**Hand-over note after the visit: bench micro motor**

The customer is a research laboratory that builds its own test equipment. It is working towards a robot that swims in small arteries, and first needs a tiny piezoelectric motor that it can run and film on the bench. It wants ten a year.

**Performance**
- 13 nNm at start and 135 rad/s (about 1,290 rpm) without load. One direction is enough.
- With the power off, the rotor must stay where it stopped.
- Runs last from seconds to minutes, in dry room air.

**Size**
- The rotor, and whatever carries motion to it from the piezoelectric source, must fit a cylinder 0.6 mm across and 1.5 mm tall. The source and its mount may be larger.
- The motor stands loose on a brass microscope table of 50 x 30 mm, which carries 7 g. There is 11 mm of height under the lamp.

**Filming**
- A camera at 1,000 frames a second looks in level from the front. Its lens stops 10 mm short of the rotor.
- It must see the rotor and its drive down to the mounting. Speed is read from the film, so the turning has to show.

**Supply**
- The laboratory has one amplifier channel: 10 V rms (28 V peak to peak), up to 1 MHz and 25 mA.
- Its cable ends in a keyed two-pole connector of 1.25 mm pitch.
- Connecting it must not shift the motor in the picture, and hands should stay 20 mm from the rotor.

**Handling and rules**
- Rotors get changed between runs, without taking anything else apart.
- RoHS applies.

**Our side**
We are a small turning and sheet-metal shop. We can't make ceramics, and our laser cuts flat stock only, with no slit under 0.08 mm.

The designer's answer:

**One signal, one direction of shake**

The numbers are small, so I start with what the rotor's edge must feel. If it is driven at a radius of 0.1 mm, 13 nNm needs 13 nNm / 0.1 mm = 130 µN of friction, and 135 rad/s means 13.5 mm/s. A piezoelectric plate at 14 V peak gives only about 0.3 nm/V x 14 V = 4 nm each way, straight up and down, so something between plate and rotor has to turn that into a sideways push.

The usual way to make a surface point run round an ellipse is to bend a tube in two planes, with two signals a quarter cycle apart. The laboratory has one channel, so that loses. Instead I let one plate shake the foot of a tube along its axis, and cut helical slots in the tube, so that stretch also becomes twist. Near resonance the two are out of step, and every point of the top rim runs round a small ellipse. The rim drives the rotor directly, without gearing.

The tube is 0.241 mm outside, 0.200 mm in the bore and 0.985 mm long. Unslotted and held at its foot, its first twisting resonance would be 3,100 m/s / (4 x 0.985 mm) = 790 kHz. The slots lower that a lot, and I plan to run on one of the slotted tube's higher resonances, near 677 kHz, which is still to be tested. At 677 kHz the rim has to carry the rotor 13.5 mm/s / 677 kHz = 20 nm in each cycle.

There are two right-handed slots, opposite each other, 0.028 mm wide with a lead of 0.44 mm. They make two turns each and stop 0.036 mm short of the ends, which leaves a closed ring at foot and rim.

**Holding down a 0.3 mm ball**

A rotor on a shaft would need bearings inside the 0.6 mm cylinder. A steel ball sitting in the tube's mouth needs none: the bore's edge is its bearing, its drive and its brake. I take a bought 0.3 mm ball of hardened magnetic stainless steel. It touches at 0.1 mm radius, 42° from its lowest point. A plain ball shows no turning, so it carries a speck 0.02 mm across that stands out 0.08 mm and leans 20° from the axis.

The ball's own weight is 1.1 µN. With friction of 0.3 the rim would slip at 0.3 x 1.1 µN / cos 42° x 0.1 mm = 0.04 nNm, which is useless. A spring would need a post above the ball, to be swung aside at every rotor change. Magnets underneath leave the top free.

For N42 blocks of 10 x 10 x 3.1 mm, 3.1 mm below the ball's centre, I compare the pull, 3V/µ0 x field x gradient:

- One block gives 0.166 T and 43 T/m, so 0.24 mN. The rim slips at 10 nNm, which is too little.
- Two blocks give 0.24 T and 61 T/m, so 0.49 mN. The rim slips at 20 nNm.
- Three would stand 12.6 mm tall, over the limit.

So it is two. Any field across the axis drags on the turning ball, so the magnets are centred under the tube and not under the base. They then stand 4.2 mm out in front of the base, below the camera's view. Placed to 0.1 mm, they should cost about 0.3 nNm, an estimate.

**The plate and its two poles**

The plate is bought hard PZT with silver electrodes, 2.5 x 3.5 x 0.27 mm. With a relative permittivity near 1,400 it has 0.4 nF and draws 2π x 677 kHz x 0.4 nF x 10 V = 17 mA. A 5 x 5 mm plate would draw 49 mA, twice what the amplifier gives. The field is 28.1 V / 0.27 mm = 104 V/mm peak to peak.

The tube's axis stands 0.4 mm behind the plate's front edge, and the live lead's solder mound sits behind it, so the front view is clear. The lower electrode is reached through 0.05 mm of conductive adhesive and a copper tape, 14 x 5 x 0.2 mm, whose left end takes the return lead. The tape's front edge has a low curl at the right. It does nothing for the circuit, and the strip above has to give way over it.

All this lies on a bought alumina base, 16 x 9 x 1.5 mm, which insulates the copper from the magnets. Two foam strips, 4 mm wide and 0.5 mm thick, are pulled over the tape and down the base's front and rear faces. They hold the tape down, and the left one keeps the bare live lead off the copper. Tape and strips are cut flat; ten sets a year justify no tool.

**Slots finer than our laser**

A 0.028 mm slot is a third of our laser's narrowest cut, and the laser can't turn a tube. The lathe can, so I cut the slots as a two-start thread. The stock is drawn 304 needle tube, 0.3 mm outside with a 0.2 mm bore, and 0.03 mm is skimmed off its outside. The ribbons safely bear only about 30 mN, less than a cutting pass takes, so the tube is cut while cemented on a hardened gauge pin.

This is the weak spot of the design. Wall and slots are only about 0.02 and 0.03 mm, and the lathe leaves ramps at the slots' upper ends. I estimate 675 kHz with ramps and about 600 kHz with the square ends as drawn, so the first piece must prove the method. An outside shop with a fine tube laser would do it better.

**Keeping hands off the motor**

The rig weighs about 5.4 g and slides at 5.4 g x 9.81 x 0.3 = 16 mN. Two leads of 0.3 mm are therefore held by an epoxy bead on the base's left margin, drop to the table and lie there in an S, with about 40 mm of slack. The plug lies 26 mm from the rotor. I estimate that moving it 10 mm pulls with 5 mN.

Soldering on plate and tape comes first, away from the magnets, and quickly, so that the ceramic keeps its poling. The return lead is soldered to the tape before the strips go on; then come adhesive, plate and lead anchor. The base is glued to the magnets in a brass jig, and the plug is fitted.

Only then does the tube come, on a ceramic pin that the same jig guides down the magnets' centre line. Its foot stands dry on the electrode, and non-sag epoxy goes round it, 0.54 mm across and 0.15 mm high. The paste keys into the lowest 0.11 mm of the slots; a thin epoxy would creep up the bore. A change of 0.02 mm in its height may move the resonance by 4%, so every motor gets its own frequency sweep. The ball goes on last, with a vacuum tip, and is changed the same way.

**Against the note**

- Start torque, 13 nNm: to be tested. Friction allows 20 nNm.
- Speed, 135 rad/s: to be tested.
- Runs of seconds to minutes: to be tested. The plate makes only about 1 mW of heat, but rim and ball run dry and will wear.
- Rotor held with power off: met, up to the same 20 nNm, against about 0.3 nNm from the magnets.
- Drive end: met, 0.54 mm of 0.6 mm across at the epoxy and 1.32 mm of 1.5 mm tall to the speck's tip.
- Height and mass: met, 9.5 mm of 11 mm and about 5.4 g. The pieces' nominal masses add up to 5.7 g, still under 7 g.
- Table: met, about 38 x 21 mm with leads and plug, on 50 x 30 mm.
- Lens: met. The magnets reach 5 mm in front of the rotor and the leads 8.3 mm, and the lens stops at 10 mm.
- View: met. From straight ahead nothing stands before the ball, or before the tube above its epoxy.
- Turning visible: to be tested. There are 46 frames to a turn at full speed, but the ball is free to roll in its seat and could hide the speck. If it does, the ball needs a flat pattern all over instead.
- Supply: 10 V and 17 mA, of the 25 mA allowed, are met by calculation; the frequency is to be tested.
- Connector and hands: met, 1.25 mm pitch and 26 mm away, where 20 mm is asked.
- No shift when connecting: to be tested.
- Rotor change: met only once the vacuum tip is sprung. Nothing else comes apart and the ball lifts off against 0.5 mN, but no finger may touch the tube. A hand can also press the vacuum tip down harder than the 30 mN that the ribbons bear, so the tip needs a soft spring that keeps its push below that. It isn't in the model yet.
- RoHS: met with SAC305 solder, and under the exemption for lead in piezoelectric ceramic.
- Ten a year: to be tested, since it hangs on the slotting.

design.py (build123d, millimetres) builds the pieces and their assembly, and ends with product, the parts list, where each made piece names the folder of its shop programs. Its other words: bodies: what moves as one, the first standing still; joins: how the copies of a body hold; joints: a tree, each at 0 in the pose drawn; lifts_off: kept on by its weight, or free to be pulled out; cables: drawn only; order: each copy with the way it comes from, and how far; show: about six seconds of the product at work; in_place: wound, tied or threaded where it sits; yearly: how many are made in a year; spec: the ratings, loads, sizes and flows of such a product; drives: what moves each axis.

FILE: design.py
"""Ultrasonic micro motor on its bench rig, at true size.

A piezoceramic plate shakes the foot of a helically slotted steel tube. The slots turn stretch into twist, the rim
runs on an ellipse, and friction turns the ball that two magnets pull onto it. The rotor's axis is x = y = 0.
"""
import math

from build123d import *


# Stator: the outside of 32 gauge needle tube, with right-handed slots that are closed at both ends.
# The preload stresses its ribbons to 1.2 MPa, but 30 mN is all that they safely bear: no finger may touch it.
TUBE_D, TUBE_BORE, TUBE_L = 0.241, 0.2, 0.985
SLOTS = 2
SLOT_W = 0.028  # square to the helix
SLOT_LEAD, SLOT_L = 0.44, 0.88
SLOT_CLOCK = 20  # where the first slot starts, from +x
END_RING = (TUBE_L - SLOT_L) / 2
HELIX_ANGLE = math.atan(SLOT_LEAD / (math.pi * TUBE_D))
SLOT_AXIAL_W = SLOT_W / math.cos(HELIX_ANGLE)

# The stator's foot stands dry on the top electrode, which stops and squares it; the epoxy goes round it afterwards.
# It is a non-sag paste (yield stress 2 kPa), which capillary pull draws only 0.02 into a gap: it fills the slots as far as
# it laps them, their lowest 0.11, and keys into them, and the bore stays empty
FILLET_D, FILLET_H, FILLET_R, FILLET_EDGE = 0.54, 0.15, 0.17, 0.01

# Rotor: an ISO 3290 ball on the edge of the bore, which is its bearing, its drive and its brake
BALL_D = 0.3
BALL_RISE = math.sqrt(BALL_D**2 - TUBE_BORE**2) / 2
MARK_D, MARK_L = 0.02, 0.08  # a speck that stands on the ball and shows its turning; one piece with it
MARK_LEAN = 20  # backward from the axis

# Piezo plate: poled through its thickness, with a fired silver electrode on each large face
PLATE_W, PLATE_L, PLATE_T = 2.5, 3.5, 0.27
PLATE_FRONT = -0.4
ADHESIVE_T = 0.05

# Copper tape: the lower electrode's terminal, laid flush with the base's front face. Foil and its own adhesive are one layer
FOIL_W, FOIL_T = 5, 0.2
FOIL_L = 14
# Its front edge curls up at the right, ahead of the plate's corner
CURL_ANGLE, CURL_R, CURL_FLANK = 25, 0.5, 0.22  # the flanks' slope, the inside radius, the straight between two bends
CURL_SLANT = 35  # the curl runs back at this angle to the front edge, and comes down to the base again under the right strip

# Base
BASE_W, BASE_L, BASE_T = 16, 9, 1.5
BASE_FRONT = -0.8

# Preload magnets: they pull the ball down with 0.5 mN. They are centred on the rotor's axis, not on the base, since a field
# across the axis drags on the turning ball. The stator is set from their own side faces, to 0.1, which costs 0.3 nNm at most.
# They are the rig's foot, on a bench that isn't magnetic, and stand 4.2 out in front of the base
MAGNETS, MAGNET_W, MAGNET_T = 2, 10, 3.1
MAGNET_EDGE = 0.15

# Side strips: soft white foam tape, pulled tight round the base from its front face to its rear face, to hold the copper tape down.
# They are drawn at their free thickness; the edges that they pass over press into them
STRIP_T = 0.5
STRIP_W, STRIP_LEG = 4, 1.3  # width, and the legs' length below the base's top
STRIP_R = STRIP_T  # inside, at every bend
STRIP_X = 1.7  # of their inner edges, on top
LEFT_SLANT, RIGHT_SLANT = 13, 6  # of the front legs, which run down to the left
STRIP_SLOPE = 12  # from the copper tape down to the base

# Leads: three tinned strands, twisted
STRANDS, STRAND_D, LEAD_D, LEAD_LAY = 3, 0.06, 0.13, 1.5
LEAD_TINNED = 0.7
LIVE_BARE, RETURN_BARE = 1.3, 0.3
LEAD_TIP_X, LEAD_TIP_H, LEAD_DROOP = -0.25, 0.35, 4  # the live lead's end in the mound
CABLE_D, CABLE_BEND = 0.3, 1.2
# They drop to the bench and lie there in an S, with 40 of slack. Moving the plug by 10 pulls on the rig with 5 mN; it slides at 16
DROP_X, LOOP_R, LOOP_FRONT, LOOP_BACK = -10, 2.5, -5, 9

MOUND_Y = 1.1
MOUND_DEPTH = 0.9  # as a share of its width
PEAK = [(0, -0.68, 0.8), (0.1, -0.68, 0.78), (0.2, -0.62, 0.7), (0.32, -0.42, 0.58), (0.46, -0.18, 0.5),
        (0.6, -0.04, 0.46), (0.75, 0.02, 0.41), (0.88, 0.06, 0.34), (0.97, 0.11, 0.29), (1.01, 0.17, 0.24)]
SPUR = [(0.15, -0.1, 0.6), (0.4, 0, 0.58), (0.6, 0.08, 0.56), (0.74, 0.18, 0.56), (0.81, 0.33, 0.57), (0.84, 0.5, 0.56)]
LOBES = [(0.53, -0.25, 0.26), (0.33, -0.52, 0.14), (-0.3, -0.42, 0.2)]  # swellings at its foot: x, y, radius
LOBE_RISE = 0.3  # of a lobe's centre, as a share of its radius
SKIRT_X, SKIRT_W, SKIRT_L, SKIRT_H, SKIRT_TOP = 0.08, 1.7, 1.5, 0.1, 0.7  # where it has wetted the electrode; its top as a share of its foot
WICK = [(-0.2, 0.2), (0.1, 0.28), (0.35, 0.28), (0.55, 0.21), (LEAD_TINNED, 0.16)]  # solder drawn along the lead: distance from its end, diameter

# Solder joint on the copper tape's free end
JOINT_D, JOINT_H = 0.7, 0.35
JOINT_Y, JOINT_LEAD_H = 2.3, 0.18

# Strain relief: a bead of epoxy on the base's left margin holds both leads by their insulation
ANCHOR_W, ANCHOR_L, ANCHOR_H, ANCHOR_R = 0.8, 2.8, 0.6, 0.3
ANCHOR_X = -7.55

# Plug for the amplifier's cable. It lies 21 clear of the magnets, so that fingers pinch it and mate it away from the rig
PLUG_W, PLUG_L, PLUG_H, PLUG_PITCH = 4, 4, 2.4, 1.25
PLUG_KEY, PLUG_PIN_D, PLUG_CHAMFER = 0.5, 0.5, 0.3
PLUG_X = -26

# Levels and places
BASE_Z = MAGNETS * MAGNET_T
FOIL_Z = BASE_Z + BASE_T
ADHESIVE_Z = FOIL_Z + FOIL_T
PLATE_Z = ADHESIVE_Z + ADHESIVE_T
PLATE_TOP = PLATE_Z + PLATE_T
BALL_Z = PLATE_TOP + TUBE_L + BALL_RISE
LEAD_Z = ADHESIVE_Z + JOINT_LEAD_H
BASE_Y = BASE_FRONT + BASE_L / 2
FOIL_Y = BASE_FRONT + FOIL_W / 2
PLATE_Y = PLATE_FRONT + PLATE_L / 2
STRIP_MIDDLE = STRIP_X + STRIP_W / 2
JOINT_X = -(STRIP_X + STRIP_W + FOIL_L / 2) / 2  # midway between the left strip and the tape's end
ANCHOR_Y = (MOUND_Y + JOINT_Y) / 2
PLUG_Y = (LOOP_FRONT + LOOP_BACK) / 2
MOUND_PLACE = Location((0, MOUND_Y, PLATE_TOP))
JOINT_PLACE = Location((JOINT_X, JOINT_Y, ADHESIVE_Z))
LEAD_IN_MOUND = Location((LEAD_TIP_X, 0, LEAD_TIP_H), (0, -90 - LEAD_DROOP, 0))
LEAD_IN_JOINT = Location((LEAD_TINNED / 3, 0, JOINT_LEAD_H), (0, -90, 0))
LIVE_LEAD, RETURN_LEAD = MOUND_PLACE * LEAD_IN_MOUND, JOINT_PLACE * LEAD_IN_JOINT
CURL_SECTION = Plane((PLATE_W / 2, PLATE_FRONT - FOIL_Y, 0), (1, 0, 0), (0, -1, 0)).rotated((0, 0, CURL_SLANT - 90))
STANDING = (Align.CENTER, Align.CENTER, Align.MIN)


def make_stator():
    mean_r, wall = (TUBE_D + TUBE_BORE) / 4, (TUBE_D - TUBE_BORE) / 2
    with BuildPart() as half_turn:
        with BuildLine() as path:
            Helix(SLOT_LEAD, SLOT_LEAD / 2, mean_r)
        with BuildSketch(Plane.XZ):
            with Locations((mean_r, 0)):
                Rectangle(2 * wall, SLOT_AXIAL_W)
        sweep(path=path.line, is_frenet=True)
    with BuildPart() as stator:
        with BuildSketch():
            Circle(TUBE_D / 2)
            Circle(TUBE_BORE / 2, mode=Mode.SUBTRACT)
        extrude(amount=TUBE_L)
        for k in range(round(2 * SLOT_L / SLOT_LEAD)):
            with Locations((0, 0, END_RING + k * SLOT_LEAD / 2)), PolarLocations(0, SLOTS, start_angle=180 * k):
                add(half_turn.part, mode=Mode.SUBTRACT)
    return stator.part


def make_epoxy_fillet():
    stator = make_stator()
    toe, top = (FILLET_D / 2, FILLET_EDGE), (TUBE_D / 2 + FILLET_EDGE, FILLET_H)
    with BuildPart() as epoxy:
        with BuildSketch(Plane.XZ):
            with BuildLine():
                Polyline(top, (TUBE_BORE / 2, FILLET_H), (TUBE_BORE / 2, 0), (FILLET_D / 2, 0), toe)
                RadiusArc(toe, top, FILLET_R)
            make_face()
        revolve(axis=Axis.Z)
        add(stator, rotation=(0, 0, SLOT_CLOCK), mode=Mode.SUBTRACT)
    return epoxy.part


def make_rotor_ball():
    with BuildPart() as ball:
        Sphere(BALL_D / 2)
        Cylinder(MARK_D / 2, BALL_D / 2 + MARK_L, align=STANDING, rotation=(-MARK_LEAN, 0, 0))
    return ball.part


def flat_piece(width, length, thickness):
    with BuildPart() as piece:
        with BuildSketch():
            Rectangle(width, length)
        extrude(amount=thickness)
    return piece.part


def make_piezo_plate():
    return flat_piece(PLATE_W, PLATE_L, PLATE_T)


def make_conductive_adhesive():
    return flat_piece(PLATE_W, PLATE_L, ADHESIVE_T)


def curl_corners():
    """The corners (across, z) of the copper tape's middle line, in a section square to the curl and from its foot."""
    slope, half = math.radians(CURL_ANGLE), FOIL_T / 2
    foot, crest = ((CURL_R + half) * math.tan(turn / 2) for turn in (slope, 2 * slope))
    flank = foot + CURL_FLANK + crest
    run, rise = flank * math.cos(slope), flank * math.sin(slope)
    return [(-FOIL_L, half), (foot, half), (foot + run, half + rise), (foot + 2 * run, half), (FOIL_L, half)]


def make_copper_tape():
    with BuildPart() as tape:
        with BuildSketch(CURL_SECTION):
            with BuildLine() as middle:
                FilletPolyline(*curl_corners(), radius=CURL_R + FOIL_T / 2)
            trace(middle.line, line_width=FOIL_T)
        extrude(amount=FOIL_L, both=True)
        Box(FOIL_L, FOIL_W, FOIL_W, mode=Mode.INTERSECT)
    return tape.part


def make_base():
    return flat_piece(BASE_W, BASE_L, BASE_T)


def make_magnet():
    with BuildPart() as magnet:
        Box(MAGNET_W, MAGNET_W, MAGNET_T, align=STANDING)
        chamfer(magnet.edges(), MAGNET_EDGE)
    return magnet.part


def strip_corners():
    """The corners (y, z) of a side strip's middle line, from the base's front top edge."""
    half = STRIP_T / 2
    ramp = FOIL_T / math.tan(math.radians(STRIP_SLOPE))
    return [(-half, -STRIP_LEG), (-half, FOIL_T + half), (FOIL_W - ramp, FOIL_T + half),
            (FOIL_W, half), (BASE_L + half, half), (BASE_L + half, -STRIP_LEG)]


def strip_skew(slant):
    """How far left of the strip its front leg ends."""
    return (FOIL_T + STRIP_LEG) * math.tan(math.radians(slant))


def side_strip(slant):
    side, top, skew = STRIP_W / 2, FOIL_T + 2 * STRIP_T, strip_skew(slant)
    with BuildPart() as outline:
        with BuildSketch(Plane.XZ.offset(-STRIP_R)):
            Polygon((-side - skew, -STRIP_LEG), (side - skew, -STRIP_LEG), (side, FOIL_T), (side, top), (-side, top), (-side, FOIL_T), align=None)
        extrude(amount=STRIP_R + 2 * STRIP_T)
        with Locations((0, STRIP_R, 0)):
            Box(STRIP_W, 2 * BASE_L, 2 * BASE_T, align=(Align.CENTER, Align.MIN, Align.CENTER))
    with BuildPart() as strip:
        with BuildSketch(Plane.YZ):
            with BuildLine() as middle:
                FilletPolyline(*strip_corners(), radius=STRIP_R + STRIP_T / 2)
            trace(middle.line, line_width=STRIP_T)
        extrude(amount=STRIP_W, both=True)
        add(outline.part, mode=Mode.INTERSECT)
    return strip.part


def make_left_side_strip():
    return side_strip(LEFT_SLANT)


def make_right_side_strip():
    return side_strip(RIGHT_SLANT)


def lead_end(bare):
    """The stripped end of a lead: tinned solid where it is soldered, then bare and twisted."""
    with BuildSketch(Plane.XY.offset(LEAD_TINNED)) as strands:
        Circle(STRAND_D / 4)  # tin between the strands
        with PolarLocations(0.55 * STRAND_D, STRANDS):
            Circle(STRAND_D / 2)
    with BuildPart() as lead:
        Cylinder(LEAD_D / 2, LEAD_TINNED, align=STANDING)
        add(Solid.extrude_linear_with_rotation(strands.sketch.face(), (0, 0, LEAD_TINNED), (0, 0, bare), 360 * bare / LEAD_LAY))
    return lead.part


def make_live_lead_end():
    return lead_end(LIVE_BARE)


def make_return_lead_end():
    return lead_end(RETURN_BARE)


def make_lead_anchor():
    with BuildPart() as epoxy:
        with BuildSketch():
            SlotOverall(ANCHOR_L, ANCHOR_W, rotation=90)
        extrude(amount=ANCHOR_H)
        fillet(epoxy.edges().group_by(Axis.Z)[-1], ANCHOR_R)
        with BuildSketch(Plane.YZ):
            with Locations(*[(y - ANCHOR_Y, LEAD_Z - FOIL_Z) for y in (MOUND_Y, JOINT_Y)]):
                Circle(CABLE_D / 2)
        extrude(amount=ANCHOR_W, both=True, mode=Mode.SUBTRACT)
    return epoxy.part


def make_solder_mound():
    with BuildPart() as solder:
        for rows in (PEAK, SPUR):
            for height, left, right in rows:
                with BuildSketch(Plane.XY.offset(height)):
                    with Locations(((left + right) / 2, 0)):
                        Ellipse((right - left) / 2, MOUND_DEPTH * (right - left) / 2)
            loft()
        for height, share in ((0, 1), (SKIRT_H, SKIRT_TOP)):
            with BuildSketch(Plane.XY.offset(height)):
                with Locations((SKIRT_X, 0)):
                    Ellipse(share * SKIRT_W / 2, share * SKIRT_L / 2)
        loft()
        for x, y, radius in LOBES:
            with Locations((x, y, LOBE_RISE * radius)):
                Sphere(radius)
        split(bisect_by=Plane.XY)
        with BuildSketch(Plane(LEAD_IN_MOUND * Plane.XZ.location)):
            with BuildLine():
                outside = Spline(*[(d / 2, along) for along, d in WICK])
                Polyline(outside @ 1, (0, WICK[-1][0]), (0, WICK[0][0]), outside @ 0)
            make_face()
        revolve(axis=Axis(LEAD_IN_MOUND))
        with Locations(LEAD_IN_MOUND):
            Cylinder(LEAD_D / 2, LEAD_TINNED + LIVE_BARE, align=STANDING, mode=Mode.SUBTRACT)
    return solder.part


def make_solder_joint():
    with BuildPart() as solder:
        with BuildSketch(Plane.XZ):
            with BuildLine():
                TangentArc((0, JOINT_H), (JOINT_D / 2, 0), tangent=(1, 0))
                Polyline((JOINT_D / 2, 0), (0, 0), (0, JOINT_H))
            make_face()
        revolve(axis=Axis.Z)
        with Locations(LEAD_IN_JOINT):
            Cylinder(LEAD_D / 2, LEAD_TINNED + RETURN_BARE, align=STANDING, mode=Mode.SUBTRACT)
    return solder.part


def make_plug():
    """The leads enter at y = 0; the sockets look toward +y, and the key stands on top."""
    with BuildPart() as plug:
        Box(PLUG_W, PLUG_L, PLUG_H, align=(Align.CENTER, Align.MIN, Align.MIN))
        chamfer(plug.edges().group_by(Axis.Y)[-1], PLUG_CHAMFER)
        with Locations((0, PLUG_L / 2, PLUG_H)):
            Box(PLUG_KEY, PLUG_L / 2, PLUG_KEY, align=STANDING)
        with BuildSketch(Plane.XZ.offset(-PLUG_L)):
            with Locations((0, PLUG_H / 2)), GridLocations(PLUG_PITCH, 0, 2, 1):
                Rectangle(PLUG_PIN_D, PLUG_PIN_D)
        extrude(amount=PLUG_L / 2, mode=Mode.SUBTRACT)
    return plug.part


def way_out(lead):
    """The direction in which a lead leaves its solder."""
    return list(Axis(lead).direction)


def cable(lead, bare, pole, finish, over_strip=()):
    """The insulated run from a lead's bare end, over the left strip at those x, through the anchor, down to the bench, round both loops and into a pole of the plug."""
    root = (lead * Location((0, 0, LEAD_TINNED + bare))).position
    side, bench = pole * PLUG_PITCH / 2, CABLE_D / 2
    left, down, back, front = [-1, 0, 0], [0, 0, -1], [0, 1, 0], [0, -1, 0]
    x = DROP_X + side
    way = [
        (list(root), way_out(lead)),
        *[([at, root.Y, ADHESIVE_Z + STRIP_T + CABLE_D / 2], left) for at in over_strip],
        ([ANCHOR_X + ANCHOR_W / 4, root.Y, LEAD_Z], left),
        ([x + CABLE_BEND, root.Y, LEAD_Z], left),
        ([x, root.Y, LEAD_Z - CABLE_BEND], down),
        ([x, root.Y, bench + CABLE_BEND], down),
        ([x, root.Y + CABLE_BEND, bench], back),
        ([x, LOOP_BACK, bench], back),
        ([DROP_X - LOOP_R, LOOP_BACK + LOOP_R + side, bench], left),
        ([DROP_X - 2 * LOOP_R - side, LOOP_BACK, bench], front),
        ([DROP_X - 2 * LOOP_R - side, LOOP_FRONT, bench], front),
        ([DROP_X - 3 * LOOP_R, LOOP_FRONT - LOOP_R + side, bench], left),
        ([DROP_X - 4 * LOOP_R + side, LOOP_FRONT, bench], back),
        ([DROP_X - 4 * LOOP_R + side, PLUG_Y - LOOP_R, bench], back),
        ([DROP_X - 5 * LOOP_R, PLUG_Y + side, bench], left),
        ([PLUG_X, PLUG_Y + side, PLUG_H / 2], left),
    ]
    return {"d": CABLE_D, "finish": finish, "through": [["frame", point, direction] for point, direction in way]}


if __name__ == "__main__":
    magnet = make_magnet()
    assembly = Compound(children=[
        *[Location((0, 0, k * MAGNET_T)) * magnet for k in range(MAGNETS)],  # Magnet
        Location((0, BASE_Y, BASE_Z)) * make_base(),  # Base-1
        Location((0, FOIL_Y, FOIL_Z)) * make_copper_tape(),  # Copper tape-1
        Location((-STRIP_MIDDLE, BASE_FRONT, FOIL_Z)) * make_left_side_strip(),  # Left side strip-1
        Location((STRIP_MIDDLE, BASE_FRONT, FOIL_Z)) * make_right_side_strip(),  # Right side strip-1
        Location((0, PLATE_Y, ADHESIVE_Z)) * make_conductive_adhesive(),  # Conductive adhesive-1
        Location((0, PLATE_Y, PLATE_Z)) * make_piezo_plate(),  # Piezo plate-1
        MOUND_PLACE * make_solder_mound(),  # Solder mound-1
        JOINT_PLACE * make_solder_joint(),  # Solder joint-1
        LIVE_LEAD * make_live_lead_end(),  # Live lead end-1
        RETURN_LEAD * make_return_lead_end(),  # Return lead end-1
        Location((ANCHOR_X, ANCHOR_Y, FOIL_Z)) * make_lead_anchor(),  # Lead anchor-1
        Location((PLUG_X, PLUG_Y, 0), 90) * make_plug(),  # Plug-1
        Location((0, 0, PLATE_TOP)) * make_epoxy_fillet(),  # Epoxy fillet-1
        Location((0, 0, PLATE_TOP), SLOT_CLOCK) * make_stator(),  # Stator-1
        Location((0, 0, BALL_Z)) * make_rotor_ball(),  # Rotor ball-1
    ])

UP = [0, 0, 1]
STRIPS = ["Left side strip-1", "Right side strip-1"]
SOLDER, EPOXY, WIRE = "solder SAC305, Sn96.5Ag3Cu0.5", "two-part epoxy resin", "stranded tinned copper wire 3 x 0.06"
product = {
    "name": "Ultrasonic micro motor with a helically slotted stator",
    "yearly": 10,
    "pieces": {
        "Stator": {"folder": "stator", "material": "stainless steel 304", "finish": "stainless steel"},
        "Copper tape": {"folder": "copper_tape", "material": "copper", "finish": "copper"},
        "Left side strip": {"folder": "left_side_strip", "material": "foam", "finish": "white plastic"},
        "Right side strip": {"folder": "right_side_strip", "material": "foam", "finish": "white plastic"},
        "Rotor ball": {"bought": "steel ball 0.3, ISO 3290 grade 5, hardened magnetic 440C", "material": "stainless steel 420", "finish": "chrome", "grams": 0.00011},
        "Piezo plate": {"bought": "piezoceramic actuator plate, hard PZT, 3.5 x 2.5 x 0.27, silver electrodes, 30 V 677 kHz", "material": "ceramic", "finish": "#aeb1bb ceramic", "grams": 0.018},
        "Base": {"bought": "alumina ceramic substrate 96%, cut to 16 x 9 x 1.5", "material": "ceramic", "finish": "white ceramic", "grams": 0.82},
        "Magnet": {"bought": "NdFeB block magnet N42, 10 x 10 x 3.1, nickel-plated", "material": "NdFeB", "finish": "nickel", "grams": 2.32},
        "Conductive adhesive": {"bought": "conductive acrylic transfer adhesive, 0.05", "finish": "#3a2414 plastic", "grams": 0.0006},
        "Epoxy fillet": {"bought": f"{EPOXY}, non-sag paste", "material": "resin", "finish": "clear", "grams": 0.00001},
        "Lead anchor": {"bought": f"{EPOXY}, 1.2 mg", "material": "resin", "finish": "clear", "grams": 0.0012},
        "Solder mound": {"bought": f"{SOLDER}, 4.5 mg", "material": "tin", "finish": "tin", "grams": 0.0045},
        "Solder joint": {"bought": f"{SOLDER}, 0.6 mg", "material": "tin", "finish": "tin", "grams": 0.0006},
        # Each is the stripped end of one of the two cables, not a wire of its own
        "Live lead end": {"bought": f"{WIRE}, stripped 2", "material": "copper", "finish": "tin", "grams": 0.0002},
        "Return lead end": {"bought": f"{WIRE}, stripped 1", "material": "copper", "finish": "tin", "grams": 0.0001},
        "Plug": {"bought": "keyed two-pole plug, 1.25 pitch, solder contacts, 50 V 1 A", "material": "PA6", "finish": "white plastic", "grams": 0.05},
    },
    "bodies": {"frame": [], "rotor": ["Rotor ball-1"]},
    "joins": [
        ["Magnet-1", "Magnet-2", "magnet"],
        ["Base-1", "Magnet-2", "glue"],  # keeps the magnets centred under the rotor
        ["Copper tape-1", "Base-1", "glue"],
        *[[strip, under, "glue"] for strip in STRIPS for under in ("Base-1", "Copper tape-1")],
        ["Conductive adhesive-1", "Copper tape-1", "glue"],
        ["Piezo plate-1", "Conductive adhesive-1", "glue"],
        # Soft solder, by hand and quickly, so that the ceramic keeps its poling
        ["Solder mound-1", "Piezo plate-1", "solder"],
        ["Live lead end-1", "Solder mound-1", "solder"],
        ["Solder joint-1", "Copper tape-1", "solder"],
        ["Return lead end-1", "Solder joint-1", "solder"],
        ["Lead anchor-1", "Base-1", "glue"],
        ["Epoxy fillet-1", "Piezo plate-1", "glue"],
        ["Stator-1", "Epoxy fillet-1", "glue"],
    ],
    # The magnets keep the ball on the rim, with 460 times its weight. It is free to roll any way in its seat, but is driven
    # only about the tube's axis, endlessly and one way
    "joints": [{"name": "spin", "type": "hinge", "on": "frame", "moves": "rotor", "at": [0, 0, BALL_Z], "axis": UP, "lifts_off": True}],
    # No gearing. The rim slips at 0.3 x 0.66 mN x 0.1 mm = 20 nNm, and that friction holds the ball when the signal is off.
    "drives": [{"joint": "spin", "by": ["Stator-1", "Rotor ball-1"], "rated": 13e-9, "peak": 13e-9, "speed": 7735}],
    # One rail: 28.1 V peak to peak at 677 kHz, 17 mA rms into the plate's 0.4 nF, of which 1 mW is heat. It comes from a bench
    # generator and amplifier, which are tuned to each stator's resonance and whose output switch is the stop.
    # Live: plug, grey lead, solder mound, top electrode. Its bare end passes 0.5 over the copper tape, and ends on the left strip.
    # Return: lower electrode, conductive adhesive, copper tape, solder joint, black lead, plug.
    # The motor has no board, brake coil, encoder or fan, and no lead crosses the joint.
    "cables": [cable(LIVE_LEAD, LIVE_BARE, 1, "light grey plastic", (-STRIP_MIDDLE, -STRIP_X - STRIP_W)), cable(RETURN_LEAD, RETURN_BARE, -1, "black plastic")],
    "order": [
        {"put": ["Magnet-1"]},
        {"put": ["Magnet-2"], "from": UP, "travel": 5},
        {"group": "plate", "steps": [
            {"put": ["Piezo plate-1"]},
            {"put": ["Solder mound-1"], "from": UP, "travel": 2},
            {"put": ["Live lead end-1"], "from": way_out(LIVE_LEAD), "travel": 1.5},
        ]},
        # Tape and plate are laid from the base's front and right edges, to 0.1
        {"group": "carrier", "steps": [
            {"put": ["Base-1"]},
            {"put": ["Copper tape-1"], "from": UP, "travel": 3},
            {"put": ["Solder joint-1"], "from": UP, "travel": 2},
            {"put": ["Return lead end-1"], "from": way_out(RETURN_LEAD), "travel": 2},
            {"put": STRIPS, "from": UP, "travel": 3},
            {"put": ["Conductive adhesive-1"], "from": UP, "travel": 3},
            {"put": ["@plate"], "from": UP, "travel": 3},
            {"put": ["Lead anchor-1"], "in_place": "poured"},
        ]},
        # All pressing and wiring is done before the stator comes. The magnets stand in the corner of a brass jig,
        # whose stepped fence stops the base at its rear and right edges, and so places and clocks it while its glue cures
        {"put": ["@carrier"], "from": UP, "travel": 5},
        {"put": ["Plug-1"], "from": [-1, 0, 0], "travel": 4},
        # The stator is carried on a ceramic pin, 0.195 x 0.7 with a coned tip, that fills its bore and ends above the epoxy's level.
        # The same jig guides the pin down the magnets' centre line, so errors of base, tape and plate don't add to the stator's.
        # The pin's shoulder presses the foot on the plate with 5 mN, square to 0.5 degrees, until the epoxy has cured
        {"put": ["Stator-1"], "from": UP, "travel": 2},
        {"put": ["Epoxy fillet-1"], "in_place": "poured"},
        {"put": ["Rotor ball-1"], "from": UP, "travel": 2},
    ],
    "show": [{"move": {"spin": 100}, "seconds": 1}, {"move": {"spin": 980}, "seconds": 4, "steady": True}, {"move": {"spin": 1080}, "seconds": 1}],
    "spec": {"grams": 5.4, "volts": 10},
}
